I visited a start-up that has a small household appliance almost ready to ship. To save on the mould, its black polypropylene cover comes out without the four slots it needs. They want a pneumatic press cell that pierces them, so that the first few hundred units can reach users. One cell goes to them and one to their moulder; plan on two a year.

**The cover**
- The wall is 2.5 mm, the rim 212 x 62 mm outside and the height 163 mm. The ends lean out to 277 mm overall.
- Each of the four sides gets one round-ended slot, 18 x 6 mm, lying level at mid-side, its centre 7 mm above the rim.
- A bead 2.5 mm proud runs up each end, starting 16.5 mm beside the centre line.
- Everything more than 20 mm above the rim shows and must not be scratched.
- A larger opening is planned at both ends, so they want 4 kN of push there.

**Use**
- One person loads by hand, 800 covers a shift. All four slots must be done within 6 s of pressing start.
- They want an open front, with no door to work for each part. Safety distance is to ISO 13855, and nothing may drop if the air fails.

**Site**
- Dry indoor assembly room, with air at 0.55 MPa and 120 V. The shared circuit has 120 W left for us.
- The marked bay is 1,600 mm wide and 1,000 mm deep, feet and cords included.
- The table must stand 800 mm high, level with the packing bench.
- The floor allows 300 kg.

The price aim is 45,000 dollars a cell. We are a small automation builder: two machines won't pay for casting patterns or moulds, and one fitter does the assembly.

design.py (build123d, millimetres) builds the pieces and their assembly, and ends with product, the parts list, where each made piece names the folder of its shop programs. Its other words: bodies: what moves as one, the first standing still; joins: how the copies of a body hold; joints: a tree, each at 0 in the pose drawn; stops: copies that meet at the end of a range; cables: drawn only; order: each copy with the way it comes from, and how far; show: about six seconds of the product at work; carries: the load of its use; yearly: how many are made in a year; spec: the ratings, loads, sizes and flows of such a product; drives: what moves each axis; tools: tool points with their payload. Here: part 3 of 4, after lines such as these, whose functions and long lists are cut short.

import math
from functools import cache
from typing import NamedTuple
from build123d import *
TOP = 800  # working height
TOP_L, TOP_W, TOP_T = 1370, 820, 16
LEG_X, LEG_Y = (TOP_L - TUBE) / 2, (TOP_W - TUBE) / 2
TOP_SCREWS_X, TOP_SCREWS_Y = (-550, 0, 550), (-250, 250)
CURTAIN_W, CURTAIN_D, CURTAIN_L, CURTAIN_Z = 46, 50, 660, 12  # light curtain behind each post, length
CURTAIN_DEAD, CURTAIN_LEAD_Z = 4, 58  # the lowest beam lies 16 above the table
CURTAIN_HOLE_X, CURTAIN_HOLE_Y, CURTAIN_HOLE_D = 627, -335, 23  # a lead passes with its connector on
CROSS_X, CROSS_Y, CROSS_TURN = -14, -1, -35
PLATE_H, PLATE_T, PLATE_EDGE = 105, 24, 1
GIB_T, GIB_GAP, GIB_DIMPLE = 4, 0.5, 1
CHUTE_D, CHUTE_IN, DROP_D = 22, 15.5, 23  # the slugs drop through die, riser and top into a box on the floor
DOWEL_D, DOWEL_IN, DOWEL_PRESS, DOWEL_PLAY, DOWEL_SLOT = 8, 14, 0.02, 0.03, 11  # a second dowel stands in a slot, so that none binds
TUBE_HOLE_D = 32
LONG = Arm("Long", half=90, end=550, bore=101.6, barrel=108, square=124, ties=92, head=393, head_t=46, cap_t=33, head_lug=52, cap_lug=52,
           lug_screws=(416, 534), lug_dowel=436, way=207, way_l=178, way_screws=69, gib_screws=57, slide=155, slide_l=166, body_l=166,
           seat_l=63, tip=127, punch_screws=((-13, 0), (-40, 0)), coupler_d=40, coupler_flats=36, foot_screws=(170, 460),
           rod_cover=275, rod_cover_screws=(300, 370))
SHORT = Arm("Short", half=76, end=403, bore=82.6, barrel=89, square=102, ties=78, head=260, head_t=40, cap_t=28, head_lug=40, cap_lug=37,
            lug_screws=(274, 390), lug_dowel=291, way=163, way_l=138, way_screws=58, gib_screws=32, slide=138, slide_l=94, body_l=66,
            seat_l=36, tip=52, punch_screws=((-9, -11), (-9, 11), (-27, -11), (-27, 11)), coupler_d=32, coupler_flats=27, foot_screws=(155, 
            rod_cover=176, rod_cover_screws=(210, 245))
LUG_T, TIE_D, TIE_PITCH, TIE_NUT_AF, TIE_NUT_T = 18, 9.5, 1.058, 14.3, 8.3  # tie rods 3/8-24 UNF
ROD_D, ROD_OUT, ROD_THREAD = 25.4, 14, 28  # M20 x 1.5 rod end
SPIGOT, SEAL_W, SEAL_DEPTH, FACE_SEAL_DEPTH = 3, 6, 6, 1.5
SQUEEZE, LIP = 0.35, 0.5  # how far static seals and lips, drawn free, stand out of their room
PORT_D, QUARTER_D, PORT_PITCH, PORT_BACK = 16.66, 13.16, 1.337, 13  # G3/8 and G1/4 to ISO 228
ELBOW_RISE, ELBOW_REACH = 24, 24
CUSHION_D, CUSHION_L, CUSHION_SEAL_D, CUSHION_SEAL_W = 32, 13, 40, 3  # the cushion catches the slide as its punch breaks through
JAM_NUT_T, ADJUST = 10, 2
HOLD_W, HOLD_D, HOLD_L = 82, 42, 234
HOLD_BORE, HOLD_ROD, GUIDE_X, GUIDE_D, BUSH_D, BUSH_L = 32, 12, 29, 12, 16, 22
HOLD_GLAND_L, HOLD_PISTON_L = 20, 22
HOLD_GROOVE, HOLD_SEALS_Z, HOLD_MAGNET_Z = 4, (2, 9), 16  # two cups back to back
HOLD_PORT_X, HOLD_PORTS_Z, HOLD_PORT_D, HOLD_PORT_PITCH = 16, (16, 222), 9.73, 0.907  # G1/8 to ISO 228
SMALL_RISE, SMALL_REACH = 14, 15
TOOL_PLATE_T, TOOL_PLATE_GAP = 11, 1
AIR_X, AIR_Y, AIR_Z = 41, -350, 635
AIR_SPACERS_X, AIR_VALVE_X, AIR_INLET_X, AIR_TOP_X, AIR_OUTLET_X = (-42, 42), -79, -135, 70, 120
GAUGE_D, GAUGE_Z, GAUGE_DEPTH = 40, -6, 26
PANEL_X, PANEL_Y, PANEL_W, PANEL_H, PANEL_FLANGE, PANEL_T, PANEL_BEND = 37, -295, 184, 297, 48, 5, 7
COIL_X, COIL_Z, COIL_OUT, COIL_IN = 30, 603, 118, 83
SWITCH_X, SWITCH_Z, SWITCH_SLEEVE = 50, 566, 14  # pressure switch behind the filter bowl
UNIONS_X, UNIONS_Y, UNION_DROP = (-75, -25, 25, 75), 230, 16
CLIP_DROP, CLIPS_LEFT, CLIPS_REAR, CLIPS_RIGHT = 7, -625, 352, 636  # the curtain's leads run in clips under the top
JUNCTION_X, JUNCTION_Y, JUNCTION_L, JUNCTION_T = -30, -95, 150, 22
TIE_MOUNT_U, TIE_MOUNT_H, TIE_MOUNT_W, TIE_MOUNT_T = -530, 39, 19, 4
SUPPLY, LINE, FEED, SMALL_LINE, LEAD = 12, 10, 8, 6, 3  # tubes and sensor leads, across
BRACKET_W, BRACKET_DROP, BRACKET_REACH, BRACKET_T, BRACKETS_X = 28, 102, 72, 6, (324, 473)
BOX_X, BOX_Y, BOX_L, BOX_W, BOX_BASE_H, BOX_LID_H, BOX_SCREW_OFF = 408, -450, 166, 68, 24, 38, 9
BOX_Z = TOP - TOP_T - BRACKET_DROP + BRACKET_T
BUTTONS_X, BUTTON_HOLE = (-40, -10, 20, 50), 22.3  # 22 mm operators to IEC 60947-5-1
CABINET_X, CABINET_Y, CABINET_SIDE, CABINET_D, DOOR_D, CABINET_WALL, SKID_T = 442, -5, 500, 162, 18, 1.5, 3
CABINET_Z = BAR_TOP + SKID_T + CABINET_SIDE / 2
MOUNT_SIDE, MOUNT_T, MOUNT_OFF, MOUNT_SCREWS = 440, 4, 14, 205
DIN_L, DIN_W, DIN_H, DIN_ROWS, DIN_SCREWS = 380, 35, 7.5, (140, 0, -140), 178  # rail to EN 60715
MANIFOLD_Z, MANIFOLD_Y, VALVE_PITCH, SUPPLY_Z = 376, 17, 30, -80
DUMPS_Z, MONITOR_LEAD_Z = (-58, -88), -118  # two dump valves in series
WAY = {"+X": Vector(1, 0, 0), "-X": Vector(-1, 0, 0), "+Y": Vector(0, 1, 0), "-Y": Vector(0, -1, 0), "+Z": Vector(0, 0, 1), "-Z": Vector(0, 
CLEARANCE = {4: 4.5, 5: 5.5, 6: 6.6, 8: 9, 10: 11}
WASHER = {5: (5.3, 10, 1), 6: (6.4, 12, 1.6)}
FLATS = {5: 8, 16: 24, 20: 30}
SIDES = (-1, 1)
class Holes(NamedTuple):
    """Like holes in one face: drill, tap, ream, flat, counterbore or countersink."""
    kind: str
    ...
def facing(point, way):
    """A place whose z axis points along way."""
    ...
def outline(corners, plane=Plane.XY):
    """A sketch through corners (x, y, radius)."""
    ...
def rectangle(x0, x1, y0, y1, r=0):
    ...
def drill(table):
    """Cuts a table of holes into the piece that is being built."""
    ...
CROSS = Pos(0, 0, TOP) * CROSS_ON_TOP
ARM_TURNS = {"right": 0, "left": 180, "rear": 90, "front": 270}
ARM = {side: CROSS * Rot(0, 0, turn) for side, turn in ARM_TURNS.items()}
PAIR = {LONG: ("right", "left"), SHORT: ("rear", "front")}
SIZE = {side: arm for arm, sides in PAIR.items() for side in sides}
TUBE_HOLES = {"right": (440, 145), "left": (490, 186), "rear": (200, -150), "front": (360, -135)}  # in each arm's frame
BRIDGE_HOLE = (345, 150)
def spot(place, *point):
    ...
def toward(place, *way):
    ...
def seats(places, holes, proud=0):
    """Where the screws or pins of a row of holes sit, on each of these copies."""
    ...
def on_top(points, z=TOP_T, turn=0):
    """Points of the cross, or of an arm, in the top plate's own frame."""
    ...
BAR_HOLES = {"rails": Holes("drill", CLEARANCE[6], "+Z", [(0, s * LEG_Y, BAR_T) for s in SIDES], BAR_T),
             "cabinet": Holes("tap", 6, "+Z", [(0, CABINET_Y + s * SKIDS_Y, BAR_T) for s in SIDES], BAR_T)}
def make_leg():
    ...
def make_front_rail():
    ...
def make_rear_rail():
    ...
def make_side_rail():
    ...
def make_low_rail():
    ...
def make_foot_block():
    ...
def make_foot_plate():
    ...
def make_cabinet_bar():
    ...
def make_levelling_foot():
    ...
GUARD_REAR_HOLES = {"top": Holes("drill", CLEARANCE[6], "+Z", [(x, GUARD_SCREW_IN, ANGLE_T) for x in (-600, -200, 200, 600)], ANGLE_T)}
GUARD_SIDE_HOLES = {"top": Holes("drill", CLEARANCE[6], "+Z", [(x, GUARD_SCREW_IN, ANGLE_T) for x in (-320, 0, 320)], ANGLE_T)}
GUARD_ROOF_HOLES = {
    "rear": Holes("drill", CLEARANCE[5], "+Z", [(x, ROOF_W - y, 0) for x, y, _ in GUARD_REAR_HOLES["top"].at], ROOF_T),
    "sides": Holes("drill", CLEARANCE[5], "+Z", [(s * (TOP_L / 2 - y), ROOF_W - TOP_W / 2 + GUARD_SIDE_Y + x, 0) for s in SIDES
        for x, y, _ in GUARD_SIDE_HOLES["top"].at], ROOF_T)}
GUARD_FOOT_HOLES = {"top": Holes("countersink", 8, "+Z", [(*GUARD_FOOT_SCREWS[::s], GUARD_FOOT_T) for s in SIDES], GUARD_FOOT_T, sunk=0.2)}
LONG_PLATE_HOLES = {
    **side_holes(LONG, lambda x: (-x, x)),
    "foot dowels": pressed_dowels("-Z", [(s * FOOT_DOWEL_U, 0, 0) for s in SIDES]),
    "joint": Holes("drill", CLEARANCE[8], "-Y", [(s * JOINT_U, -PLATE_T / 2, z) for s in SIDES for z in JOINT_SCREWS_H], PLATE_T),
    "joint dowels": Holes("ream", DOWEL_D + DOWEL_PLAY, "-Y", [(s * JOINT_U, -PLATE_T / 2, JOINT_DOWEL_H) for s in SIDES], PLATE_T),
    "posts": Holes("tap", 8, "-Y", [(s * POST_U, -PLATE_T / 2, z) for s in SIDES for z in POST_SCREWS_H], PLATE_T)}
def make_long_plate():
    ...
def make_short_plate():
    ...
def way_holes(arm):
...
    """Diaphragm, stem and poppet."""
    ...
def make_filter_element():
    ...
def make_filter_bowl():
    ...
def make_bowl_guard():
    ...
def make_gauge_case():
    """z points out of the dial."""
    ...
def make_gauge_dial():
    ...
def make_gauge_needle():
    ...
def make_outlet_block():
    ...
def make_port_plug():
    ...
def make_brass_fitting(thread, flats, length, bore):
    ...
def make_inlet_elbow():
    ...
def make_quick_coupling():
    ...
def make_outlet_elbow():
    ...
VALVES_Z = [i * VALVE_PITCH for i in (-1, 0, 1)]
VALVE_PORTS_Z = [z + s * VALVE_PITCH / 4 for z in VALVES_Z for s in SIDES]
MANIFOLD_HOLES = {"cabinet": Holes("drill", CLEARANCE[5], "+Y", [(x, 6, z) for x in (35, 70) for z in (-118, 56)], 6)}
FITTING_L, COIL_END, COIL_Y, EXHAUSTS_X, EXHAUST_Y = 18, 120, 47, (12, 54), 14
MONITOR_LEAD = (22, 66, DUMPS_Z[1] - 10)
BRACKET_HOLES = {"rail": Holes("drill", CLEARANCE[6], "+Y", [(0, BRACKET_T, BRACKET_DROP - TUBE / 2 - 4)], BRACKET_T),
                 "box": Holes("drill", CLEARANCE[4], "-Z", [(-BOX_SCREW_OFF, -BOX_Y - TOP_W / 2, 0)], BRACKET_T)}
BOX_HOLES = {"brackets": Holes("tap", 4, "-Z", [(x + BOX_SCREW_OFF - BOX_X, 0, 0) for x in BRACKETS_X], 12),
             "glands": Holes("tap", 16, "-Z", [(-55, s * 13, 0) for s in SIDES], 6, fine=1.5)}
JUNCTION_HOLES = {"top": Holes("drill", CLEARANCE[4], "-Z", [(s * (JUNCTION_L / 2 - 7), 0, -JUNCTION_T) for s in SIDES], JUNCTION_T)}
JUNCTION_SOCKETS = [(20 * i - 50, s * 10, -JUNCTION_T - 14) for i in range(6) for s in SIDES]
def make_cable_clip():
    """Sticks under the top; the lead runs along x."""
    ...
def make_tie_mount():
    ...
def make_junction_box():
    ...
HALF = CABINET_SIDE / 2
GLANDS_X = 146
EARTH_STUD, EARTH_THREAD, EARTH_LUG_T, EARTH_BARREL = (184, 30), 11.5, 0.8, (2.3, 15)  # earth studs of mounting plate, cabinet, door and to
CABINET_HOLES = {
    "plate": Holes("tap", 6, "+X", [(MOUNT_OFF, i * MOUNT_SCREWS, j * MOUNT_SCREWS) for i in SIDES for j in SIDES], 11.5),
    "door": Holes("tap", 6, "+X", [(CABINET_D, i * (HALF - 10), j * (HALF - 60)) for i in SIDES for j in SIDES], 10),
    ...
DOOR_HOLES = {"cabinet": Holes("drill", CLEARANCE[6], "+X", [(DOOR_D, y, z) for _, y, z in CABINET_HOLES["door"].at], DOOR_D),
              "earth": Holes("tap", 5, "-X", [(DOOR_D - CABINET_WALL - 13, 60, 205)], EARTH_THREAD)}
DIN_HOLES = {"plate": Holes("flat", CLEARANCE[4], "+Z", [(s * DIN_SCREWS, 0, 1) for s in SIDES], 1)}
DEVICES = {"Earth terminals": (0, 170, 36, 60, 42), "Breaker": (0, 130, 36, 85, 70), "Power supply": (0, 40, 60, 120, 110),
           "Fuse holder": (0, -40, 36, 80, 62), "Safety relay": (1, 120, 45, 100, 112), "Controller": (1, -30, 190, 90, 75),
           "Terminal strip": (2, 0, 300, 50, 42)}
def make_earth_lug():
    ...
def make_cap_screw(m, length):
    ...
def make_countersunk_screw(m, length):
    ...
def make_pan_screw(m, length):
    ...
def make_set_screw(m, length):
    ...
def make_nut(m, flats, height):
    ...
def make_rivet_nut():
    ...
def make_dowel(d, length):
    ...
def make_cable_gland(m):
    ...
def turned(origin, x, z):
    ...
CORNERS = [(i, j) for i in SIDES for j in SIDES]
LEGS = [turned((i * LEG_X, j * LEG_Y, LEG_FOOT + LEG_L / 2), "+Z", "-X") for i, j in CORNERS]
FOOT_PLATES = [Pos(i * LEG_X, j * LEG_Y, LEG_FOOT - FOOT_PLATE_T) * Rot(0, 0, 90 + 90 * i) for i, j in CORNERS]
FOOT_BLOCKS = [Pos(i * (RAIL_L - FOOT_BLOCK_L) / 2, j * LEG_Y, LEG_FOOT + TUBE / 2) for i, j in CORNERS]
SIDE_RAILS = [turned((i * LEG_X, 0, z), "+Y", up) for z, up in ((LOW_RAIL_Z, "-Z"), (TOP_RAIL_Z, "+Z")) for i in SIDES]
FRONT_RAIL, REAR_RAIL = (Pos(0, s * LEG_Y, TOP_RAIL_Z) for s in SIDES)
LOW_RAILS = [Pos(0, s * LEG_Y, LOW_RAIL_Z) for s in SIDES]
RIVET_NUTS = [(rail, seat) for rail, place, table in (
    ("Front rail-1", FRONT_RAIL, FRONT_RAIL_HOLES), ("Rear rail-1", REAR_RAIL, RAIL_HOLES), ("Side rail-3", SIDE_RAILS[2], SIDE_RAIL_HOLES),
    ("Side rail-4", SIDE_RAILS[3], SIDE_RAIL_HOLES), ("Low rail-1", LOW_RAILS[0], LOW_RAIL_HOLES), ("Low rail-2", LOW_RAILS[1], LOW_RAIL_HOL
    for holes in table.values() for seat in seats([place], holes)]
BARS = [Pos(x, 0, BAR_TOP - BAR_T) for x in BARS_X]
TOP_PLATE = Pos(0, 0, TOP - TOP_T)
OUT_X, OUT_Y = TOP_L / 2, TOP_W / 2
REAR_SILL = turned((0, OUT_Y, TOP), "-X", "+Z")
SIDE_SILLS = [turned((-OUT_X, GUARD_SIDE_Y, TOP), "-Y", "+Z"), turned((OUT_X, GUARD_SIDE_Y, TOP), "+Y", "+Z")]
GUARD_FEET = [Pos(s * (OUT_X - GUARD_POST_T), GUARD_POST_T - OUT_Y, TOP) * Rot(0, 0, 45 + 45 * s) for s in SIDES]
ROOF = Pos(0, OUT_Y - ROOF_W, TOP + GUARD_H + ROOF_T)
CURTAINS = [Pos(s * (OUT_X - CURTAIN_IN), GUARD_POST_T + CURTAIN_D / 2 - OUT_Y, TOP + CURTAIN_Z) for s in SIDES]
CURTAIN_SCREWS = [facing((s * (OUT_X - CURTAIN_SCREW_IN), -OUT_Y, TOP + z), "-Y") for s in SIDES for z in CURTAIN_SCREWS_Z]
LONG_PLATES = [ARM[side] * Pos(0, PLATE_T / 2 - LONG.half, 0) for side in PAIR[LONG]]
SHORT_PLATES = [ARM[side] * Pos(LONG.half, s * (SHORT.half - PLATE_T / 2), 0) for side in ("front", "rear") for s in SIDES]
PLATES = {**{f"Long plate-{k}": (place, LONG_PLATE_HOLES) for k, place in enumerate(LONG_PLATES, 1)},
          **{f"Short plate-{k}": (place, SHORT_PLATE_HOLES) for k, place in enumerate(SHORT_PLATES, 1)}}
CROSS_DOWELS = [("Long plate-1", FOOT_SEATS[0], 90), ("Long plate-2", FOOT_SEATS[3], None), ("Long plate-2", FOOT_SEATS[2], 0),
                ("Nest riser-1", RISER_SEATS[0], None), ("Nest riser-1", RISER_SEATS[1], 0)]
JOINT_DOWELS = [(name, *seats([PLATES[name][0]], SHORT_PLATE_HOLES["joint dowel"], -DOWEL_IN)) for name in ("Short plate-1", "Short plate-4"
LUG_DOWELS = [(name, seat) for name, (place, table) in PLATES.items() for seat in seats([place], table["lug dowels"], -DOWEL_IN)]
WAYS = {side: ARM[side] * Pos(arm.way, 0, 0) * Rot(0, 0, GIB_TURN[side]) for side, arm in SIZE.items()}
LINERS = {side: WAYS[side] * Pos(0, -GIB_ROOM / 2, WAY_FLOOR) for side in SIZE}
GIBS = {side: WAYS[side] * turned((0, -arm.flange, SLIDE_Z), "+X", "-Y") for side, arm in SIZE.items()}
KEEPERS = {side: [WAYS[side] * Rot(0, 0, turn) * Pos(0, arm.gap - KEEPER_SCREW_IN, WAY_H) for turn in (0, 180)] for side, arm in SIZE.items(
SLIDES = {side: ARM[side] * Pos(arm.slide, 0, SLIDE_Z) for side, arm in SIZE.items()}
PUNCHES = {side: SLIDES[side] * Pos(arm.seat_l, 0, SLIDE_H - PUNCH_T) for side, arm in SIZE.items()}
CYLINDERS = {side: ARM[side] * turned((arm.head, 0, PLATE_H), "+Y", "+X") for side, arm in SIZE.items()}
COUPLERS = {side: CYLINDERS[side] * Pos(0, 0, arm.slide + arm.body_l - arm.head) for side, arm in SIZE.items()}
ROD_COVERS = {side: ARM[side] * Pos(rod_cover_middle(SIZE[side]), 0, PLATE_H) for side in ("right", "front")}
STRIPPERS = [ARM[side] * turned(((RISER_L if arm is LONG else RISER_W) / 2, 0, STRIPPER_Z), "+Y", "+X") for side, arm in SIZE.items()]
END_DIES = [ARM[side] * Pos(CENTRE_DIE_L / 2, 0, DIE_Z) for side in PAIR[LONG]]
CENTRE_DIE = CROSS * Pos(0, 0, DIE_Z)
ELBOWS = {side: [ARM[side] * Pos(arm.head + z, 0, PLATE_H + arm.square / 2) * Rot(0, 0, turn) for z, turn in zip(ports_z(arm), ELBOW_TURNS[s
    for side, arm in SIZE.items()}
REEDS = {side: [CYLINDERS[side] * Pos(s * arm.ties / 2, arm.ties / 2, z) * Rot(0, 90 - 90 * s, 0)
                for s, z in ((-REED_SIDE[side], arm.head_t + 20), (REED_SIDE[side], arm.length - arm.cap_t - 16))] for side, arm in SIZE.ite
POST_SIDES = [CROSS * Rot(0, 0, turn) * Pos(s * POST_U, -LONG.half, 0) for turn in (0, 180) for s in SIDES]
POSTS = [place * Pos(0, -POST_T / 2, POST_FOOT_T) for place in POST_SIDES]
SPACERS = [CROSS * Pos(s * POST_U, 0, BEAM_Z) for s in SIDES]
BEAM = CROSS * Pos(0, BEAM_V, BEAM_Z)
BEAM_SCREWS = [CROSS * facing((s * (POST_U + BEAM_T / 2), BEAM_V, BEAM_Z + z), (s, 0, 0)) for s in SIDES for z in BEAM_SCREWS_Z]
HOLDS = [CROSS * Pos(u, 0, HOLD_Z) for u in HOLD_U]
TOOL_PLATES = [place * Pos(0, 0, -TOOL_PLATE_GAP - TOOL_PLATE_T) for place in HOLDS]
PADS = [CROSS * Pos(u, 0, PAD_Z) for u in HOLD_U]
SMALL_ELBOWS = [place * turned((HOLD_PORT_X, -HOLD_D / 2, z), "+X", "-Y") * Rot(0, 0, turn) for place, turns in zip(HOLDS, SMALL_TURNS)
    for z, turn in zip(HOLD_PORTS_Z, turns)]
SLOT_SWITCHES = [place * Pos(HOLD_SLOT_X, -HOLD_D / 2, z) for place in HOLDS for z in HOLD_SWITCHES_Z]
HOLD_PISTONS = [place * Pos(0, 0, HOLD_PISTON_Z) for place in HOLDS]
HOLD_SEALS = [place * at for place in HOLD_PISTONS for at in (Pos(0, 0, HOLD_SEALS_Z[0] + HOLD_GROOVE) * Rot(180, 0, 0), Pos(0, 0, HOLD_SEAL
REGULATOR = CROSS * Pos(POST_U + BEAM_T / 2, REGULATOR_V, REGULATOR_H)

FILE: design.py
BRIDGE_UNION = SPACERS[1] * Pos(*SPACER_HOLES["union"].at[0]) * turned((0, 0, 0), "+Y", "-Z") * Pos(*[-v for v in UNION_HOLES["screw"].at[0][:2]], 0)
CHECK = BRIDGE_UNION * turned((0, 27, -UNION_DROP), "+X", "+Y")
REGULATOR_COLLARS = [REGULATOR * facing(INLINE_OUT + INLINE_DOWN * 42 + Vector(0, 5 * s, 0), INLINE_DOWN) for s in SIDES]
CHECK_COLLARS = [BRIDGE_UNION * facing((s * branch(SMALL_LINE), -25, -UNION_DROP), "-Y") for s in SIDES]
TIE_MOUNT = CROSS * turned((TIE_MOUNT_U, -LONG.half, TIE_MOUNT_H), "+X", "-Y")

AIR = Pos(AIR_X, AIR_Y, AIR_Z)
GAUGE = AIR * turned((0, -26 - GAUGE_DEPTH, GAUGE_Z), "+X", "-Y")
PANEL = Pos(PANEL_X, PANEL_Y, TOP - TOP_T)
PRESSURE_SWITCH = Pos(SWITCH_X, PANEL_Y, SWITCH_Z)
UNIONS = [Pos(x, UNIONS_Y, TOP - TOP_T) for x in UNIONS_X]
CLIPS = [*[Pos(x, y, TOP - TOP_T) * Rot(0, 0, 90) for x in (CLIPS_LEFT, CLIPS_RIGHT) for y in (-100, 200)],
         *[Pos(x, CLIPS_REAR, TOP - TOP_T) for x in (-480, -100, 280)]]
JUNCTION = Pos(JUNCTION_X, JUNCTION_Y, TOP - TOP_T)
BRACKETS = [Pos(x, -OUT_Y, BOX_Z - BRACKET_T) * Rot(0, 0, 180) for x in BRACKETS_X]
BOX = Pos(BOX_X, BOX_Y, BOX_Z)
BUTTONS = [BOX * Pos(x, 0, BOX_BASE_H + BOX_LID_H) for x in BUTTONS_X]
CABINET = Pos(CABINET_X, CABINET_Y, CABINET_Z)
DOOR = CABINET * Pos(CABINET_D, 0, 0)
MOUNT = CABINET * turned((MOUNT_OFF, 0, 0), "+Y", "+X")
EARTHS = {"plate": MOUNT * Pos(*EARTH_STUD, MOUNT_T) * Rot(0, 0, 180), "cabinet": CABINET * turned(CABINET_HOLES["earth"].at[0], "-X", "-Y"),
          "door": DOOR * turned(DOOR_HOLES["earth"].at[0], "+Z", "-X"), "top": turned((450, 280, TOP - TOP_T), "+Y", "-Z") * Rot(0, 0, 180)}
EARTH_LUGS = {name: place * Pos(0, 0, WASHER[5][2]) for name, place in EARTHS.items()}
DIN_RAILS = [MOUNT * Pos(0, row, MOUNT_T) for row in DIN_ROWS]
DEVICE = {name: DIN_RAILS[row] * Pos(along, 0, 0) for name, (row, along, *_) in DEVICES.items()}
MANIFOLD = Pos(CABINET_X, CABINET_Y + HALF, MANIFOLD_Z)
VALVES = [MANIFOLD * Pos(0, 0, z) for z in (*VALVES_Z, *DUMPS_Z)]
VALVE_PORTS = [MANIFOLD * facing((0, MANIFOLD_Y + 3, z), "-X") for z in VALVE_PORTS_Z]
SUPPLY_PORT = MANIFOLD * facing((0, MANIFOLD_Y, SUPPLY_Z), "-X")
MAINS_PLUG = Pos(708, 70, 420)
LEAD_CONNECTORS = [Pos(572, -200, TOP + 9) * Rot(0, 0, -24) * Rot(-90, 0, 0), Pos(-620, CURTAIN_HOLE_Y, 535) * Rot(0, 128, 0)]
COVERS = [Pos(-608, -113, TOP), Pos(-630, 168, TOP)]


def over(*rows, z=TOP_T):
    """The points of the top plate that lie over or under these rows of places."""
    return [(place.position.X, place.position.Y, z) for row in rows for place in row]


CROSS_SCREWS = [(name, seat) for name, (place, table) in {**PLATES, "Nest riser-1": (CROSS, RISER_HOLES)}.items() for seat in seats([place], table["foot"])]
TOP_SLOTS = [Pos(*over([seat])[0]) * Rot(0, 0, CROSS_TURN + turn) for _, seat, turn in CROSS_DOWELS if turn is not None]
TOP_SCREWS = [*[(x, s * LEG_Y, TOP_T) for s in SIDES for x in TOP_SCREWS_X], *[(s * LEG_X, y, TOP_T) for s in SIDES for y in TOP_SCREWS_Y]]
TOP_PLATE_HOLES = {
    "frame": Holes("countersink", 6, "+Z", TOP_SCREWS, TOP_T, sunk=0.2),
    "cross": Holes("drill", CLEARANCE[10], "+Z", over([seat for _, seat in CROSS_SCREWS]), TOP_T),
    "dowels": Holes("ream", DOWEL_D + DOWEL_PLAY, "+Z", over([seat for _, seat, turn in CROSS_DOWELS if turn is None]), TOP_T),
    "slugs": Holes("drill", DROP_D, "+Z", on_top(CHUTES), TOP_T),
    "guard, feet and air panel": Holes("tap", 6, "+Z", over(
        seats([REAR_SILL], GUARD_REAR_HOLES["top"]), seats(SIDE_SILLS, GUARD_SIDE_HOLES["top"]), seats(POST_SIDES, POST_FOOT_HOLES["top"]),
        [PANEL * Pos(*p) for p in PANEL_TOP_HOLES]), TOP_T),
    "guard feet": Holes("tap", 8, "+Z", over(seats(GUARD_FEET, GUARD_FOOT_HOLES["top"])), TOP_T),
    "unions and junction box": Holes("tap", 4, "-Z", over(seats(UNIONS, UNION_HOLES["screw"]), seats([JUNCTION], JUNCTION_HOLES["top"]), z=0), 9.5, blind=True),
    "earth": Holes("tap", 5, "-Z", over([EARTHS["top"]], z=0), EARTH_THREAD, blind=True),
    "curtain leads": Holes("drill", CURTAIN_HOLE_D, "+Z", [(s * CURTAIN_HOLE_X, CURTAIN_HOLE_Y, TOP_T) for s in SIDES], TOP_T),
    "tubes": Holes("drill", TUBE_HOLE_D, "+Z", [*[p for side, at in TUBE_HOLES.items() for p in on_top([at], turn=ARM_TURNS[side])], *on_top([BRIDGE_HOLE])],
        TOP_T)}
TOP_PLATE_OUTLINE = rectangle(-OUT_X, OUT_X, -OUT_Y, OUT_Y)


@cache
def make_top_plate():
    with BuildPart() as top:
        extrude(outline(TOP_PLATE_OUTLINE), TOP_T)
        drill(TOP_PLATE_HOLES)
        with BuildSketch(*[Plane(place) for place in TOP_SLOTS]):
            SlotOverall(DOWEL_SLOT, DOWEL_D + DOWEL_PLAY)
        extrude(amount=-TOP_T, mode=Mode.SUBTRACT)
    return top.part


def of(arm, places):
    return [places[side] for side in PAIR[arm]]


def each(places):
    return [place for group in places.values() for place in group]


def in_cylinders(z, flip=0):
    """The same height in all four cylinders."""
    return [place * Pos(0, 0, z) * Rot(flip, 0, 0) for place in CYLINDERS.values()]


def piston_seals(arm):
    front, _, back = piston_grooves(arm)
    return [place * at for place in of(arm, CYLINDERS) for at in (Pos(0, 0, front + SEAL_W) * Rot(180, 0, 0), Pos(0, 0, back))]


def barrel_seals(arm):
    return [place * Pos(0, 0, z) for place in of(arm, CYLINDERS) for z in (arm.head_t - FACE_SEAL_DEPTH, arm.length - arm.cap_t - SQUEEZE)]


def tie_nuts(arm):
    return [place * Pos(x, y, z) for place in of(arm, CYLINDERS) for x, y in tie_rod_spots(arm) for z in (-TIE_NUT_T, arm.length)]


def under_top(name):
    return [facing((x, y, TOP - TOP_T), "-Z") for x, y, _ in TOP_PLATE_HOLES[name].at]


# Screws that ride on slides and pads are set with medium thread locker; the ways are oiled by hand from above.
# name: standard, shape, places
FASTENERS = {
    "Rivet nut": ("rivet nut M6, knurled, small head, grip to 3", (make_rivet_nut,), [seat for _, seat in RIVET_NUTS]),
    "Top screw": ("ISO10642 M6x30", (make_countersunk_screw, 6, 30), seats([TOP_PLATE], TOP_PLATE_HOLES["frame"])),
    "Bar screw": ("ISO4762 M6x20", (make_cap_screw, 6, 20), seats(BARS, BAR_HOLES["rails"])),
    "Foot nut": ("ISO4032 M16", (make_nut, 16, FLATS[16], 14.8), [place * Rot(180, 0, 0) for place in FOOT_PLATES]),
    "Cross screw": ("ISO4762 M10x35", (make_cap_screw, 10, 35), under_top("cross")),
    "Cross dowel": ("ISO2338 8x28", (make_dowel, DOWEL_D, 28), [seat for _, seat, _ in CROSS_DOWELS]),
    "Joint dowel": ("ISO2338 8x28", (make_dowel, DOWEL_D, 28), [seat for _, seat in JOINT_DOWELS]),
    "Joint screw": ("ISO4762 M8x40", (make_cap_screw, 8, 40), [place * Rot(180, 0, 0) for place in seats(LONG_PLATES, LONG_PLATE_HOLES["joint"], -PLATE_T)]),
    "Stripper screw": ("ISO10642 M5x12", (make_countersunk_screw, 5, 12), seats(STRIPPERS, STRIPPER_HOLES["riser"])),
    "Way screw": ("ISO4762 M10x40", (make_cap_screw, 10, 40),
        [s for side, arm in SIZE.items() for n in ("gib side", "fixed side") for s in seats([WAYS[side]], way_holes(arm)[n], PLATE_T)]),
    "Liner screw": ("ISO10642 M5x12", (make_countersunk_screw, 5, 12),
        [s for side, arm in SIZE.items() for s in seats([LINERS[side]], liner_holes(arm)["way"])]),
    "Gib screw": ("set screw M6x35 with nylon locking patch", (make_set_screw, 6, 35),
        [s for side, arm in SIZE.items() for s in seats([GIBS[side]], gib_holes(arm)["dimples"], 35 - GIB_DIMPLE)]),
    "Keeper screw": ("ISO4762 M5x12", (make_cap_screw, 5, 12), [s for side, arm in SIZE.items() for s in seats(KEEPERS[side], keeper_holes(arm)["way"])]),
    "Long punch screw": ("ISO4762 M6x20", (make_cap_screw, 6, 20), seats(of(LONG, PUNCHES), punch_holes(LONG)["slide"])),
    "Short punch screw": ("ISO4762 M6x20", (make_cap_screw, 6, 20), seats(of(SHORT, PUNCHES), punch_holes(SHORT)["slide"])),
    "Die screw": ("ISO4762 M6x30", (make_cap_screw, 6, 30), [*seats([CENTRE_DIE], CENTRE_DIE_HOLES["riser"]), *seats(END_DIES, END_DIE_HOLES["riser"])]),
    "Jam nut": ("ISO4035 M20x1.5", (make_nut, 20, FLATS[20], JAM_NUT_T), in_cylinders(-ROD_OUT - ADJUST, 180)),
    "Lug screw": ("ISO4762 M10x35", (make_cap_screw, 10, 35),
        [seat for side, arm in SIZE.items() for at in arm.lug_screws for seat in seats([CYLINDERS[side]], lug_holes(arm, CLEARANCE[10], at))]),
    "Lug dowel": ("ISO2338 8x24", (make_dowel, DOWEL_D, 24), [seat for _, seat in LUG_DOWELS]),
    "Rod cover screw": ("ISO4762 M5x12", (make_cap_screw, 5, 12),
        [s for side, place in ROD_COVERS.items() for s in seats([place], rod_cover_holes(SIZE[side])["plates"])]),
    "Post foot screw": ("ISO4762 M6x20", (make_cap_screw, 6, 20), seats(POST_SIDES, POST_FOOT_HOLES["top"])),
    "Post screw": ("ISO4762 M8x30", (make_cap_screw, 8, 30), seats(POSTS, POST_HOLES["plate"])),
    "Spacer screw": ("ISO4762 M8x30", (make_cap_screw, 8, 30), seats(POSTS, POST_HOLES["spacer"])),
    "Beam screw": ("ISO4762 M8x45", (make_cap_screw, 8, 45), BEAM_SCREWS),
    "Hold-down screw": ("ISO4762 M6x35", (make_cap_screw, 6, 35), seats([BEAM], BEAM_HOLES["cylinders"])),
    "Pad washer": ("ISO7089 M6", (make_ring, *WASHER[6]), seats(PADS, PAD_HOLES["plate"])),
    "Pad screw": ("ISO4762 M6x30", (make_cap_screw, 6, 30), seats(PADS, PAD_HOLES["plate"], WASHER[6][2])),
    "Regulator screw": ("ISO4762 M5x10", (make_cap_screw, 5, 10), [REGULATOR * facing((2, 0, 0), "+X")]),
    "Union screw": ("ISO4762 M4x12", (make_cap_screw, 4, 12), seats([*UNIONS, BRIDGE_UNION], UNION_HOLES["screw"])),
    "Junction screw": ("ISO4762 M4x30", (make_cap_screw, 4, 30), seats([JUNCTION], JUNCTION_HOLES["top"])),
    "Panel screw": ("ISO4762 M6x16", (make_cap_screw, 6, 16), [PANEL * facing((x, y, -PANEL_T), "-Z") for x, y in PANEL_TOP_HOLES]),
    "Air set screw": ("ISO4762 M6x16", (make_cap_screw, 6, 16), seats([AIR * Pos(x, 0, 0) for x in AIR_SPACERS_X], AIR_SPACER_HOLES["panel"], PANEL_T)),
    "Switch screw": ("ISO4762 M4x16", (make_cap_screw, 4, 16), seats([PRESSURE_SWITCH], SWITCH_HOLES["panel"], PANEL_T)),
    "Bracket screw": ("ISO4762 M6x20", (make_cap_screw, 6, 20), seats(BRACKETS, BRACKET_HOLES["rail"])),
    "Box screw": ("ISO4762 M4x16", (make_cap_screw, 4, 16), seats(BRACKETS, BRACKET_HOLES["box"])),

    "Cabinet screw": ("ISO4762 M6x12", (make_cap_screw, 6, 12), [*seats([CABINET], CABINET_HOLES["skids"]), *seats([CABINET], CABINET_HOLES["bar"])]),
    "Mounting screw": ("ISO4762 M6x12", (make_cap_screw, 6, 12), seats([CABINET], CABINET_HOLES["plate"], MOUNT_T)),
    "Rail screw": ("ISO4762 M4x6", (make_cap_screw, 4, 6), seats(DIN_RAILS, DIN_HOLES["plate"])),
    "Earth lock washer": ("toothed lock washer M5", (make_ring, *WASHER[5]), [*EARTHS.values()]),
    "Earth lug": ("crimped ring lug M5, 2.5 mm2", (make_earth_lug,), [*EARTH_LUGS.values()]),
    "Earth screw": ("ISO4762 M5x12", (make_cap_screw, 5, 12), [place * Pos(0, 0, EARTH_LUG_T) for place in EARTH_LUGS.values()]),
    "Earth nut": ("ISO4032 M5", (make_nut, 5, FLATS[5], 4.7), [EARTHS["plate"] * facing((0, 0, -MOUNT_T), "-Z")]),
    "Door screw": ("ISO7045 M6x25", (make_pan_screw, 6, 25), seats([DOOR], DOOR_HOLES["cabinet"])),
    "Manifold screw": ("ISO4762 M5x12", (make_cap_screw, 5, 12), seats([MANIFOLD], MANIFOLD_HOLES["cabinet"])),
    "Cable gland": ("GLAND M16", (make_cable_gland, 16), [*seats([BOX], BOX_HOLES["glands"]), *seats([CABINET], CABINET_HOLES["front glands"]),
        *seats([CABINET], CABINET_HOLES["rear glands"])]),
    "Small gland": ("GLAND M12", (make_cable_gland, 12), seats([CABINET], CABINET_HOLES["small glands"])),
    "Guard screw": ("ISO4762 M6x16", (make_cap_screw, 6, 16), [*seats([REAR_SILL], GUARD_REAR_HOLES["top"]), *seats(SIDE_SILLS, GUARD_SIDE_HOLES["top"])]),
    "Guard foot screw": ("ISO10642 M8x20", (make_countersunk_screw, 8, 20), seats(GUARD_FEET, GUARD_FOOT_HOLES["top"])),
    "Curtain screw": ("ISO7045 M5x10", (make_pan_screw, 5, 10), CURTAIN_SCREWS),
    "Roof screw": ("ISO7045 M5x10", (make_pan_screw, 5, 10), [*seats([ROOF], GUARD_ROOF_HOLES["rear"]), *seats([ROOF], GUARD_ROOF_HOLES["sides"])])}


def fasteners(name):
    _, (make, *sizes), places = FASTENERS[name]
    return [place * make(*sizes) for place in places]


# ---------------------------------------------------------------- tubes and cables

WHITE, GREY, BLACK = "white plastic", "light grey plastic", "black rubber"


def run(d, finish, *corners, bend=120):
    """A tube or cable through corners, each rounded as far as bend and its neighbours allow."""
    corners = [Vector(c) for c in corners]
    legs = [b - a for a, b in zip(corners, corners[1:])]
    slopes = [0, *[math.tan(math.radians(a.get_angle(b)) / 2) for a, b in zip(legs, legs[1:])], 0]
    room = [leg.length / max(a + b, 1e-6) for leg, a, b in zip(legs, slopes, slopes[1:])]
    points = [(corners[0], legs[0].normalized())]
    for k in range(1, len(legs)):
        radius, a, b = min(bend, room[k - 1], room[k]), legs[k - 1].normalized(), legs[k].normalized()
        start, end = corners[k] - a * radius * slopes[k], corners[k] + b * radius * slopes[k]
        if slopes[k] > 0.6:
            middle = corners[k] + (b - a).normalized() * radius * (math.hypot(1, slopes[k]) - 1)
            points += [(start, a), (middle, (a + b).normalized()), (end, b)]
        else:
            points += [(start, a), (end, b)]
    points.append((corners[-1], legs[-1].normalized()))
    kept = [p for p, q in zip(points, points[1:]) if (p[0] - q[0]).length > d / 2] + points[-1:]
    return {"d": d, "finish": finish, "through": [["frame", [round(v, 2) for v in p], [round(v, 3) for v in way]] for p, way in kept]}


def uvh(*points):
    return [spot(CROSS, *p) for p in points]


def at_level(point, z):
    return Vector(point.X, point.Y, z)


def through_top(point, level):
    return [point, at_level(point, TOP), at_level(point, TOP - TOP_T), at_level(point, level)]


def along(place, way, *steps):
    return [place.position + toward(place, *WAY[way]) * step for step in steps]


def from_elbow(place, rise, *steps):
    return along(place * Pos(0, 0, rise), "+X", *steps)


def into_port(place, back):
    return along(place, "+Z", back, FITTING_L + 3, 2)


def into_socket(k, level):
    socket = spot(JUNCTION, *JUNCTION_SOCKETS[k])
    return [at_level(socket, level), socket]


def into_cabinet(gland, outside):
    return along(gland, "+Z", outside, 24, -8, -45)


def to_terminal(at):
    return along(DEVICE["Terminal strip"] * Pos(at, 0, 0), "+Z", 130, DEVICES["Terminal strip"][4])


# The loop of each cylinder's two tubes and two leads, in its arm's frame, and the way in which they lie side by side.
LOOPS = {"right": ([(600, 14, 191), (622, 52, 122), (560, 125, 70)], (0.35, 0.94, 0)),
         "left": ([(612, 14, 191), (655, 40, 130), (545, 115, 66)], (0.5, 0.87, 0)),
         "rear": ([(240, -78, 180)], (-0.7, 0.7, 0)),
         "front": ([(380, -98, 182), (376, -146, 118)], (-1, 0, 0))}
LEVELS = {"right": 742, "left": 742, "rear": 728, "front": 728}  # under the top
LEAD_LEVEL = 716


def loop(side, off, level):
    corners, across = LOOPS[side]
    shift = Vector(across) * off
    hole = spot(ARM[side], *(Vector(*TUBE_HOLES[side], 45) + shift))
    return [*[spot(ARM[side], *(Vector(c) + shift)) for c in corners], *through_top(hole, level)]


def cylinder_lines(side):
    first, hand = (0 if SIZE[side] is LONG else 2), (1 if side in ("right", "rear") else -1)
    lines = []
    for k, (elbow, off) in enumerate(zip(ELBOWS[side], (5.3, -5.3))):
        union, x = UNIONS[first + k], hand * branch(LINE)
        lines.append(run(LINE, WHITE, *from_elbow(elbow, ELBOW_RISE, 8, 26, 40 if k or SIZE[side] is SHORT else 125), *loop(side, off, LEVELS[side]),
                         at_level(spot(union, x, -190 + 15 * k, 0), LEVELS[side]), *along(union * Pos(x, 0, -UNION_DROP), "-Y", 75, 25, 6)))
    for k, (switch, off) in enumerate(zip(REEDS[side], (12.3, -12.3))):
        start = spot(switch, -16, 15, 0)
        socket = {"left": 0, "front": 2, "rear": 6, "right": 4}[side] + k
        lines.append(run(LEAD, WHITE, start, start + Vector(0, 0, 50), *loop(side, off, LEAD_LEVEL), *into_socket(socket, LEAD_LEVEL)))
    return lines


def riser(du, dv, level):
    """Down behind the right rear post and through the top."""
    top, = uvh((BRIDGE_HOLE[0] + du, BRIDGE_HOLE[1] + dv, 470))
    return through_top(top, level)


def to_valve(k):
    return [(285, 265, 520), *into_port(VALVE_PORTS[k], 150)]


def hold_lead(k, *corners):
    start = spot(SLOT_SWITCHES[k], 0, -0.5, 20)
    return run(LEAD, WHITE, start, spot(SLOT_SWITCHES[k], 0, -24, 20), *uvh(*corners, (305, 52 + 3 * k, 580), (300 + 3 * k, 135, 560)),
               *riser(4 * k - 6, -6, LEAD_LEVEL - 8), *into_socket(8 + k, LEAD_LEVEL - 8), bend=60)


def coil():
    """Three turns of line behind the air set, on the way to the pressure switch."""
    steps, out = 25, 1 / math.cos(math.pi / 8)
    corners = []
    for k in range(steps):
        r, a = out * (COIL_OUT - max(k - 6, 0) * (COIL_OUT - COIL_IN) / 14 if k < 20 else COIL_IN), math.radians(112.5 + 45 * k)
        corners.append((COIL_X + r * math.cos(a), -317 + min(k, 8) * 0.6 + max(k - 16, 0) * 1.1, COIL_Z + r * math.sin(a)))
    return corners


def fork(s, *steps):
    return [spot(REGULATOR, *(INLINE_OUT + INLINE_DOWN * t + Vector(0, 5 * s, 0))) for t in steps]


def wire(d, finish, *corners):
    return run(d, finish, *on_mount(*corners), bend=4 * d)


BOX_GLANDS, FRONT_GLANDS, REAR_GLANDS = (FASTENERS["Cable gland"][2][k:k + 2] for k in (0, 2, 4))
SMALL_GLANDS = FASTENERS["Small gland"][2]
TOP_FITTING = AIR * Pos(AIR_TOP_X, 0, OUTLET_TOP)

# On all three valves the lower port has air at rest and draws back (heads of the slides, lower ports of the pads); the upper port works.
# All speed controls meter the air in and let it out freely, so a slide or pad in free travel has only the pressure of its friction behind it (under 150 N).
# It stands 0.08 s after a beam is broken (curtain 12 ms, relay 15, valves 25, run-down 28): ISO 13855 asks 160 mm, and the nearest pad lies 282 behind the beams.
AIR_LINES = [
    run(16, "#9aa58a rubber", spot(AIR, AIR_INLET_X, 0, -109), spot(AIR, AIR_INLET_X, 0, -160), (-150, -350, 330), (-170, -320, 8),
        (-420, -300, 8)),  # shop air
    run(SUPPLY, WHITE, *along(AIR * Pos(AIR_OUTLET_X, 0, 0), "+Z", 4, 26, 96), (215, -215, 700), (215, 170, 400), *into_port(SUPPLY_PORT, 170)),
    run(LINE, WHITE, spot(TOP_FITTING, 0, 0, 6), spot(TOP_FITTING, 0, 0, 52), (70, -320, 724), *coil(), (COIL_X - COIL_IN, PANEL_Y - 9, COIL_Z + 35),
        (COIL_X - COIL_IN, PANEL_Y - 13, SWITCH_Z), spot(PRESSURE_SWITCH, -15, -13, 0)),
    *[line for side in SIZE for line in cylinder_lines(side)],
    *[run(FEED, WHITE, *along(union * Pos(0, 0, -UNION_DROP), "+Y", 6, 27, 95), (190 + 12 * k, 290, 490), *into_port(VALVE_PORTS[k], 135))
        for k, union in enumerate(UNIONS)],
    # hold-downs, down: through the in-line regulator to both upper ports
    run(FEED, WHITE, *along(REGULATOR * Pos(INLINE_IN), "+Y", 4, 17, 100), *riser(-5, 5, 660), *to_valve(5)),
    run(SMALL_LINE, WHITE, *fork(1, 28, 110), *uvh((280, 55, 355), (150, 48, 385), (60, 42, 455), (15, -15, 515)),
        *from_elbow(SMALL_ELBOWS[1], SMALL_RISE, 70, 4)),
    run(SMALL_LINE, WHITE, *fork(-1, 28, 100), *uvh((310, -5, 440), (300, -25, 555)), *from_elbow(SMALL_ELBOWS[3], SMALL_RISE, 120, 4)),
    # hold-downs, up: through the check valve to both lower ports
    run(FEED, WHITE, *along(BRIDGE_UNION * Pos(0, 0, -UNION_DROP), "+Y", 34, 58, 105), *uvh((440, 130, 590)), *riser(5, 5, 660), *to_valve(4)),
    run(SMALL_LINE, WHITE, *along(BRIDGE_UNION * Pos(branch(SMALL_LINE), 0, -UNION_DROP), "-Y", 4, 25, 50), *uvh((230, 35, 632), (60, 40, 615), (25, 0, 560)),
        *from_elbow(SMALL_ELBOWS[0], SMALL_RISE, 60, 4)),
    run(SMALL_LINE, WHITE, *along(BRIDGE_UNION * Pos(-branch(SMALL_LINE), 0, -UNION_DROP), "-Y", 4, 25, 50),
        *uvh((230, 28, 612), (70, 38, 600), (70, -34, 565)),
        *from_elbow(SMALL_ELBOWS[2], SMALL_RISE, 55, 4)),
    hold_lead(0, (-150, -40, 590), (-150, 35, 600), (-60, 50, 580)),
    hold_lead(1, (-150, -35, 695), (-185, -10, 570), (-140, 45, 615), (0, 54, 580)),
    hold_lead(2, (105, -48, 600), (180, -40, 600), (200, 40, 600)),
    hold_lead(3, (100, -45, 660), (150, -42, 570), (185, -30, 670), (220, 45, 590))]


def to_lug(name, *corners):
    height, reach = EARTH_BARREL
    return run(3, "green plastic", *corners, *along(EARTH_LUGS[name] * Pos(0, 0, height), "-Y", reach + 22, reach), bend=12)


def on_mount(*points):
    return [spot(MOUNT, *point) for point in points]


CLIP_Z = TOP - TOP_T - CLIP_DROP

# Rails: 120 V 60 Hz, 2 A at most, from the plug straight to the two-pole 6 A breaker, and on to the power supply; with the breaker off nothing behind it is live.
#        24 V DC, 5 A, from the power supply through a 4 A fuse to the terminal strip; the cell draws 1.3 A of it.
# Earth: the cord's third core goes to the earth terminals, and from there a wire each to power supply, mounting plate, cabinet, door and top plate;
#        bench and guard are screwed to the top.
# Coils, 24 V 2 W each, each with a cable of its own: long slides, short slides and hold-downs on controller outputs 1 to 3, whose common runs through
#        the safety relay's first contact; the two dump valves on its second and third. A stop drops every coil, and either dump valve alone vents the manifold.
# Spool switches of both dump valves: one cable, in series in the relay's reset loop, so that it can't be reset while a spool sticks open.
# Stop button (two channels) and reset: the second cable from the button box, to the safety relay. Start and ready lamp: the first, to input 14 and output 4.
# The relay's signal contact: a wire to input 15. When it opens, the controller clears outputs 1 to 3 and gives up the cycle; Reset only lets the air in,
#        and nothing works until all six axes report home and Start is pressed anew.
# Light curtain, 24 V 0.3 A: a lead each to sender and receiver; the receiver's two outputs go to the safety relay.
# Twelve reed switches: a lead each to the junction box, then one multicore cable to inputs 1 to 12. Pressure switch: its own lead to input 13.
# The mains cord hangs stowed on a hook outside the guard; to run the cell it is lifted off and plugged in.
WIRING = [
    run(8, BLACK, spot(MAINS_PLUG, 0, 0, -13), spot(MAINS_PLUG, 0, 0, 40), (708, 70, 1526), (708, 140, 1526), (708, 140, 800),
        at_level(Vector(708, 310), REAR_GLANDS[0].position.Z), *along(REAR_GLANDS[0], "+Z", 65, 24, -8),
        *on_mount((130, 215, GLANDS_X - MOUNT_OFF), (130, 215, 22), (130, 182.5, 22)), bend=200),
    run(8, GREY, spot(JUNCTION, 55, 20, -11), spot(JUNCTION, 55, 55, -11), (40, 0, 700), (380, 330, 700), *into_cabinet(REAR_GLANDS[1], 110), *to_terminal(-50),
        bend=40),
    run(5, BLACK, *along(CURTAINS[0] * Pos(0, CURTAIN_D / 2, CURTAIN_LEAD_Z), "+Y", 3, 53), *through_top(Vector(-CURTAIN_HOLE_X, CURTAIN_HOLE_Y, 825), 760),
        (-668, CURTAIN_HOLE_Y, 660), *along(LEAD_CONNECTORS[1], "+Z", -66, -40, 0, 40, 90), (-545, -325, 560), (-596, -320, 715), (CLIPS_LEFT, -200, CLIP_Z),
        (CLIPS_LEFT, CLIPS_REAR, CLIP_Z), (400, CLIPS_REAR, CLIP_Z), *into_cabinet(SMALL_GLANDS[0], 100), *to_terminal(100), bend=80),
    run(5, BLACK, *along(CURTAINS[1] * Pos(0, CURTAIN_D / 2, CURTAIN_LEAD_Z), "+Y", 3, 55), (650, -140, 820), *along(LEAD_CONNECTORS[0], "+Z", 85, -65),
        (560, -320, 806), *through_top(Vector(CURTAIN_HOLE_X, CURTAIN_HOLE_Y, 828), 735), (CLIPS_RIGHT, -280, 728), (CLIPS_RIGHT, -200, CLIP_Z),
        (CLIPS_RIGHT, 330, CLIP_Z), *into_cabinet(SMALL_GLANDS[1], 85), *to_terminal(115), bend=40),
    run(5, GREY, spot(PRESSURE_SWITCH, 0, SWITCH_SLEEVE, 0), spot(PRESSURE_SWITCH, 0, 55, 0), (120, -200, 690), (400, 320, 680), *into_cabinet(SMALL_GLANDS[2], 75),
        *to_terminal(-35), bend=40),
    *[run(4, GREY, spot(valve, COIL_END, COIL_Y, 0), *into_cabinet(gland, COIL_Y), *to_terminal(10 + 15 * k), bend=16)
        for k, (valve, gland) in enumerate(zip(VALVES, SMALL_GLANDS[3:]))],
    run(4, GREY, spot(MANIFOLD, *MONITOR_LEAD), spot(MANIFOLD, *MONITOR_LEAD[:2], MONITOR_LEAD_Z), *into_cabinet(SMALL_GLANDS[-2], MONITOR_LEAD[1]),
        *to_terminal(85), bend=16),
    *[run(9, "dark grey rubber", *along(box, "+Z", -22, 24, 95 + 25 * k), *into_cabinet(gland, 75), spot(MOUNT, -185, -60 - 45 * k, 125),
        *to_terminal(-110 - 20 * k), bend=60)
      for k, (box, gland) in enumerate(zip(BOX_GLANDS[::-1], FRONT_GLANDS))],
    wire(3, "green plastic", (133, 185, 22), (150, 205, 22), (170, 205, 22), (170, 170, 22)),
    to_lug("plate", *on_mount((184, 110, 20), (184, 85, 20))),
    to_lug("cabinet", *on_mount((184, 117, 34), (184, 117, 70), (228, 60, 86))),
    to_lug("door", *on_mount((184, 163, 34), (184, 163, 100), (60, 150, 128), (-160, 150, 132), (-160, 205, 138))),  # long enough to set the door aside
    to_lug("top", *on_mount((172, 117, 34), (172, 117, 80), (160, 25, 132)), *along(SMALL_GLANDS[-1], "+Z", -8, 24, 42), (540, 285, 480), (530, 280, 779.7)),
    wire(3, "green plastic", (160, 163, 34), (160, 163, 90), (70, 163, 90)),
    wire(4, BLACK, (122, 97.5, 30), (122, 60, 30), (55, 60, 30), (55, 80, 30)),
    wire(4, "blue plastic", (25, 80, 30), (25, 60, 30), (-35, 60, 30), (-35, 100, 30)),
    wire(4, "blue plastic", (-45, 180, 22), (-45, 200, 22), (-140, 200, 22), (-140, -115, 22)),
    *[wire(d, "blue plastic", (at, -115, 22), (at, -45, 22)) for at, d in ((-100, 4), (-50, 9), (30, 7))],
    *[wire(6, "yellow plastic", (at, -115, 22), (at, -50, 22)) for at in (105, 120, 135)],
    wire(3, "blue plastic", (97.5, 20, 22), (65, 20, 22))]
WIRING[0]["through"][0][0] = "plug"


# ---------------------------------------------------------------- assembly

if __name__ == "__main__":
    assembly = Compound(children=[
        *[at * make_leg() for at in LEGS],  # Leg
        FRONT_RAIL * make_front_rail(),  # Front rail-1
        REAR_RAIL * make_rear_rail(),  # Rear rail-1
        *[at * make_side_rail() for at in SIDE_RAILS],  # Side rail
        *[at * make_low_rail() for at in LOW_RAILS],  # Low rail
        *[at * make_foot_block() for at in FOOT_BLOCKS],  # Foot block
        *[at * make_foot_plate() for at in FOOT_PLATES],  # Foot plate
        *[Pos(i * LEG_X, j * LEG_Y, 0) * make_levelling_foot() for i, j in CORNERS],  # Levelling foot
        *[at * make_cabinet_bar() for at in BARS],  # Cabinet bar
        TOP_PLATE * make_top_plate(),  # Top plate-1
        *[at * make_long_plate() for at in LONG_PLATES],  # Long plate
        *[at * make_short_plate() for at in SHORT_PLATES],  # Short plate
        CROSS * make_nest_riser(),  # Nest riser-1
        CENTRE_DIE * make_centre_die(),  # Centre die-1
        *[at * make_end_die() for at in END_DIES],  # End die
        *[at * make_stripper() for at in STRIPPERS],  # Stripper
        *[at * make_long_way() for at in of(LONG, WAYS)],  # Long way
        *[at * make_long_liner() for at in of(LONG, LINERS)],  # Long liner
        *[at * make_long_gib() for at in of(LONG, GIBS)],  # Long gib
        *[at * make_long_keeper() for pair in of(LONG, KEEPERS) for at in pair],  # Long keeper
        *[at * make_long_slide() for at in of(LONG, SLIDES)],  # Long slide
        *[at * make_long_punch() for at in of(LONG, PUNCHES)],  # Long punch
        *[at * make_long_coupler() for at in of(LONG, COUPLERS)],  # Long coupler
        *[at * make_head(LONG) for at in of(LONG, CYLINDERS)],  # Long cylinder head
        *[at * make_cap(LONG) for at in of(LONG, CYLINDERS)],  # Long cylinder cap
        *[at * Pos(0, 0, LONG.head_t) * make_ring(LONG.bore, LONG.barrel, LONG.length - LONG.head_t - LONG.cap_t) for at in of(LONG, CYLINDERS)],  # Long barrel
        *[at * make_barrel_seal(LONG) for at in barrel_seals(LONG)],  # Long barrel seal
        *[at * Pos(x, y, 0) * make_tie_rod(LONG) for at in of(LONG, CYLINDERS) for x, y in tie_rod_spots(LONG)],  # Long tie rod
        *[at * make_nut(TIE_D, TIE_NUT_AF, TIE_NUT_T) for at in tie_nuts(LONG)],  # Long tie nut
        *[at * make_gland() for at in of(LONG, CYLINDERS)],  # Long rod bushing
        *[at * make_retainer() for at in of(LONG, CYLINDERS)],  # Long retainer
        *[at * Pos(0, 0, 12) * make_bushing_seal() for at in of(LONG, CYLINDERS)],  # Long bushing seal
        *[at * make_lip_seal(ROD_D, ROD_D + 8, 4) for at in of(LONG, CYLINDERS)],  # Long rod seal
        *[at * Pos(0, 0, -2) * Rot(180, 0, 0) * make_lip_seal(ROD_D, ROD_D + 8, 4) for at in of(LONG, CYLINDERS)],  # Long wiper
        *[at * Pos(0, 0, LONG.head_t - CUSHION_SEAL_W) * make_ring(CUSHION_D, CUSHION_SEAL_D, CUSHION_SEAL_W) for at in of(LONG, CYLINDERS)],  # Long cushion seal
        *[at * Pos(0, LONG.ties / 2, 0) * make_cushion_needle(LONG) for at in of(LONG, CYLINDERS)],  # Long cushion needle
        *[at * make_piston_rod(LONG) for at in of(LONG, CYLINDERS)],  # Long piston rod
        *[at * make_piston(LONG) for at in of(LONG, CYLINDERS)],  # Long piston
        *[at * make_lip_seal(LONG.bore - 2 * SEAL_DEPTH, LONG.bore, SEAL_W) for at in piston_seals(LONG)],  # Long piston seal
        *[at * Pos(0, 0, piston_grooves(LONG)[1]) * make_ring(LONG.bore - 2 * SEAL_DEPTH, LONG.bore - 1, SEAL_W) for at in of(LONG, CYLINDERS)],  # Long magnet
        *[at * make_short_way() for at in of(SHORT, WAYS)],  # Short way
        *[at * make_short_liner() for at in of(SHORT, LINERS)],  # Short liner
        *[at * make_short_gib() for at in of(SHORT, GIBS)],  # Short gib
        *[at * make_short_keeper() for pair in of(SHORT, KEEPERS) for at in pair],  # Short keeper
        *[at * make_short_slide() for at in of(SHORT, SLIDES)],  # Short slide
        *[at * make_short_punch() for at in of(SHORT, PUNCHES)],  # Short punch
        *[at * make_short_coupler() for at in of(SHORT, COUPLERS)],  # Short coupler
        *[at * make_head(SHORT) for at in of(SHORT, CYLINDERS)],  # Short cylinder head
        *[at * make_cap(SHORT) for at in of(SHORT, CYLINDERS)],  # Short cylinder cap
        *[at * Pos(0, 0, SHORT.head_t) * make_ring(SHORT.bore, SHORT.barrel, SHORT.length - SHORT.head_t - SHORT.cap_t) for at in of(SHORT, CYLINDERS)],  # Short barrel
        *[at * make_barrel_seal(SHORT) for at in barrel_seals(SHORT)],  # Short barrel seal
        *[at * Pos(x, y, 0) * make_tie_rod(SHORT) for at in of(SHORT, CYLINDERS) for x, y in tie_rod_spots(SHORT)],  # Short tie rod
        *[at * make_nut(TIE_D, TIE_NUT_AF, TIE_NUT_T) for at in tie_nuts(SHORT)],  # Short tie nut
        *[at * make_gland() for at in of(SHORT, CYLINDERS)],  # Short rod bushing
        *[at * make_retainer() for at in of(SHORT, CYLINDERS)],  # Short retainer
        *[at * Pos(0, 0, 12) * make_bushing_seal() for at in of(SHORT, CYLINDERS)],  # Short bushing seal
        *[at * make_lip_seal(ROD_D, ROD_D + 8, 4) for at in of(SHORT, CYLINDERS)],  # Short rod seal
        *[at * Pos(0, 0, -2) * Rot(180, 0, 0) * make_lip_seal(ROD_D, ROD_D + 8, 4) for at in of(SHORT, CYLINDERS)],  # Short wiper
        *[at * Pos(0, 0, SHORT.head_t - CUSHION_SEAL_W) * make_ring(CUSHION_D, CUSHION_SEAL_D, CUSHION_SEAL_W) for at in of(SHORT, CYLINDERS)],  # Short cushion seal
        *[at * Pos(0, SHORT.ties / 2, 0) * make_cushion_needle(SHORT) for at in of(SHORT, CYLINDERS)],  # Short cushion needle
        *[at * make_piston_rod(SHORT) for at in of(SHORT, CYLINDERS)],  # Short piston rod
        *[at * make_piston(SHORT) for at in of(SHORT, CYLINDERS)],  # Short piston
        *[at * make_lip_seal(SHORT.bore - 2 * SEAL_DEPTH, SHORT.bore, SEAL_W) for at in piston_seals(SHORT)],  # Short piston seal
        *[at * Pos(0, 0, piston_grooves(SHORT)[1]) * make_ring(SHORT.bore - 2 * SEAL_DEPTH, SHORT.bore - 1, SEAL_W) for at in of(SHORT, CYLINDERS)],  # Short magnet
        ROD_COVERS["right"] * make_long_rod_cover(),  # Long rod cover-1
        ROD_COVERS["front"] * make_short_rod_cover(),  # Short rod cover-1
        *[at * make_reed_switch() for at in each(REEDS)],  # Reed switch
        *[at * make_elbow_stem(PORT_D, ELBOW_RISE) for at in each(ELBOWS)],  # Elbow stem
        *[at * make_elbow_body(LINE, ELBOW_RISE, ELBOW_REACH) for at in each(ELBOWS)],  # Elbow body
        *[at * facing((ELBOW_REACH, 0, ELBOW_RISE), "+X") * make_collar(LINE) for at in each(ELBOWS)],  # Elbow collar
        *[at * make_post_foot() for at in POST_SIDES],  # Post foot
        *[at * make_bridge_post() for at in POSTS],  # Bridge post
        *[at * make_bridge_spacer() for at in SPACERS],  # Bridge spacer
        BEAM * make_bridge_beam(),  # Bridge beam-1
        *[at * make_hold_body() for at in HOLDS],  # Hold-down body
        *[at * make_hold_gland() for at in HOLDS],  # Hold-down gland
        *[at * Pos(0, 0, 2) * make_lip_seal(HOLD_ROD, HOLD_ROD + 8, 4) for at in HOLDS],  # Hold-down rod seal
        *[at * make_hold_cap() for at in HOLDS],  # Hold-down cap
        *[at * Pos(s * GUIDE_X, 0, z) * make_ring(GUIDE_D + 0.06, BUSH_D, BUSH_L) for at in HOLDS for s in SIDES for z in (0, 32)],  # Guide bushing
        *[at * Pos(x, -15, HOLD_L) * make_plug(5, 7) for at in HOLDS for x in (-19, 36)],  # Hold-down stud
        *[at * make_slot_switch() for at in SLOT_SWITCHES],  # Slot switch
        *[at * make_hold_piston() for at in HOLD_PISTONS],  # Hold-down piston
        *[at * Pos(0, 0, HOLD_MAGNET_Z) * make_ring(HOLD_BORE - 2 * HOLD_GROOVE, HOLD_BORE - 1, HOLD_GROOVE) for at in HOLD_PISTONS],  # Hold-down magnet
        *[at * make_lip_seal(HOLD_BORE - 2 * HOLD_GROOVE, HOLD_BORE, HOLD_GROOVE) for at in HOLD_SEALS],  # Hold-down piston seal
        *[at * Pos(0, 0, -TOOL_PLATE_GAP) * make_hold_rod(HOLD_ROD, TOOL_PLATE_GAP + HOLD_PISTON_Z + HOLD_PISTON_L) for at in HOLDS],  # Hold-down rod
        *[at * Pos(s * GUIDE_X, 0, -TOOL_PLATE_GAP) * make_hold_rod(GUIDE_D, HOLD_L) for at in HOLDS for s in SIDES],  # Guide rod
        *[at * make_tool_plate() for at in TOOL_PLATES],  # Tool plate
        *[at * make_cap_screw(5, 16) for at in seats(TOOL_PLATES, ROD_SCREW_HOLES["rods"])],  # Tool plate screw
        *[at * make_pad() for at in PADS],  # Pad
        *[at * make_elbow_stem(HOLD_PORT_D, SMALL_RISE) for at in SMALL_ELBOWS],  # Small elbow stem
        *[at * make_elbow_body(SMALL_LINE, SMALL_RISE, SMALL_REACH) for at in SMALL_ELBOWS],  # Small elbow body
        *[at * facing((SMALL_REACH, 0, SMALL_RISE), "+X") * make_collar(SMALL_LINE) for at in SMALL_ELBOWS],  # Small elbow collar
        REGULATOR * make_inline_clamp(),  # Pad regulator body-1
        REGULATOR * INLINE * Pos(0, 0, 14) * make_ring(5, 14, 28),  # Pad regulator sleeve-1
        REGULATOR * INLINE * Pos(0, 0, -36) * make_ring(5, 12, 24),  # Pad regulator nipple-1
        REGULATOR * make_inline_inlet(),  # Pad regulator inlet-1
        REGULATOR * make_inline_outlet(),  # Pad regulator fork-1
        *[at * make_fork_collar() for at in REGULATOR_COLLARS],  # Pad regulator collar
        BRIDGE_UNION * make_union(SMALL_LINE),  # Check valve fork-1
        *[at * make_fork_collar() for at in CHECK_COLLARS],  # Check fork collar
        CHECK * make_check_valve(),  # Check valve-1
        CHECK * Pos(0, 0, CHECK_L) * make_collar(FEED),  # Check valve collar-1
        *[at * make_union(LINE) for at in UNIONS],  # Y union

        *[at * make_cable_clip() for at in CLIPS],  # Cable clip
        TIE_MOUNT * make_tie_mount(),  # Tie mount-1
        JUNCTION * make_junction_box(),  # Junction box-1
        PANEL * make_air_panel(),  # Air panel-1
        AIR * make_lockout_valve(),  # Lock-out valve-1
        AIR * make_lockout_handle(),  # Lock-out handle-1
        AIR * make_regulator_body(),  # Regulator body-1
        AIR * make_regulator_knob(),  # Regulator knob-1
        AIR * make_regulator_stem(),  # Regulator stem-1
        AIR * make_filter_element(),  # Filter element-1
        AIR * make_filter_bowl(),  # Filter bowl-1
        AIR * make_bowl_guard(),  # Bowl guard-1
        AIR * make_outlet_block(),  # Outlet block-1
        AIR * make_inlet_elbow(),  # Inlet elbow-1
        AIR * make_outlet_elbow(),  # Outlet elbow-1
        AIR * Pos(AIR_INLET_X, 0, 0) * make_quick_coupling(),  # Quick coupling-1
        AIR * Pos(AIR_VALVE_X, 0, -32) * make_silencer(),  # Silencer-1
        AIR * Pos(0, 0, 44) * make_ring(36, 40, 3),  # Knob ring-1
        *[AIR * Pos(x, 0, 0) * make_air_spacer() for x in AIR_SPACERS_X],  # Air set spacer
        *[AIR * facing((x, -23, 0), "-Y") * make_ring(4, 9, 2) for x in AIR_SPACERS_X],  # Spacer bolt
        GAUGE * make_gauge_case(),  # Gauge case-1
        GAUGE * make_gauge_dial(),  # Gauge dial-1
        GAUGE * make_gauge_needle(),  # Gauge needle-1
        AIR * facing((AIR_TOP_X, -22, 0), "-Y") * make_port_plug(),  # Port plug-1
        TOP_FITTING * make_brass_fitting(QUARTER_D, 17, 20, LINE),  # Top fitting-1
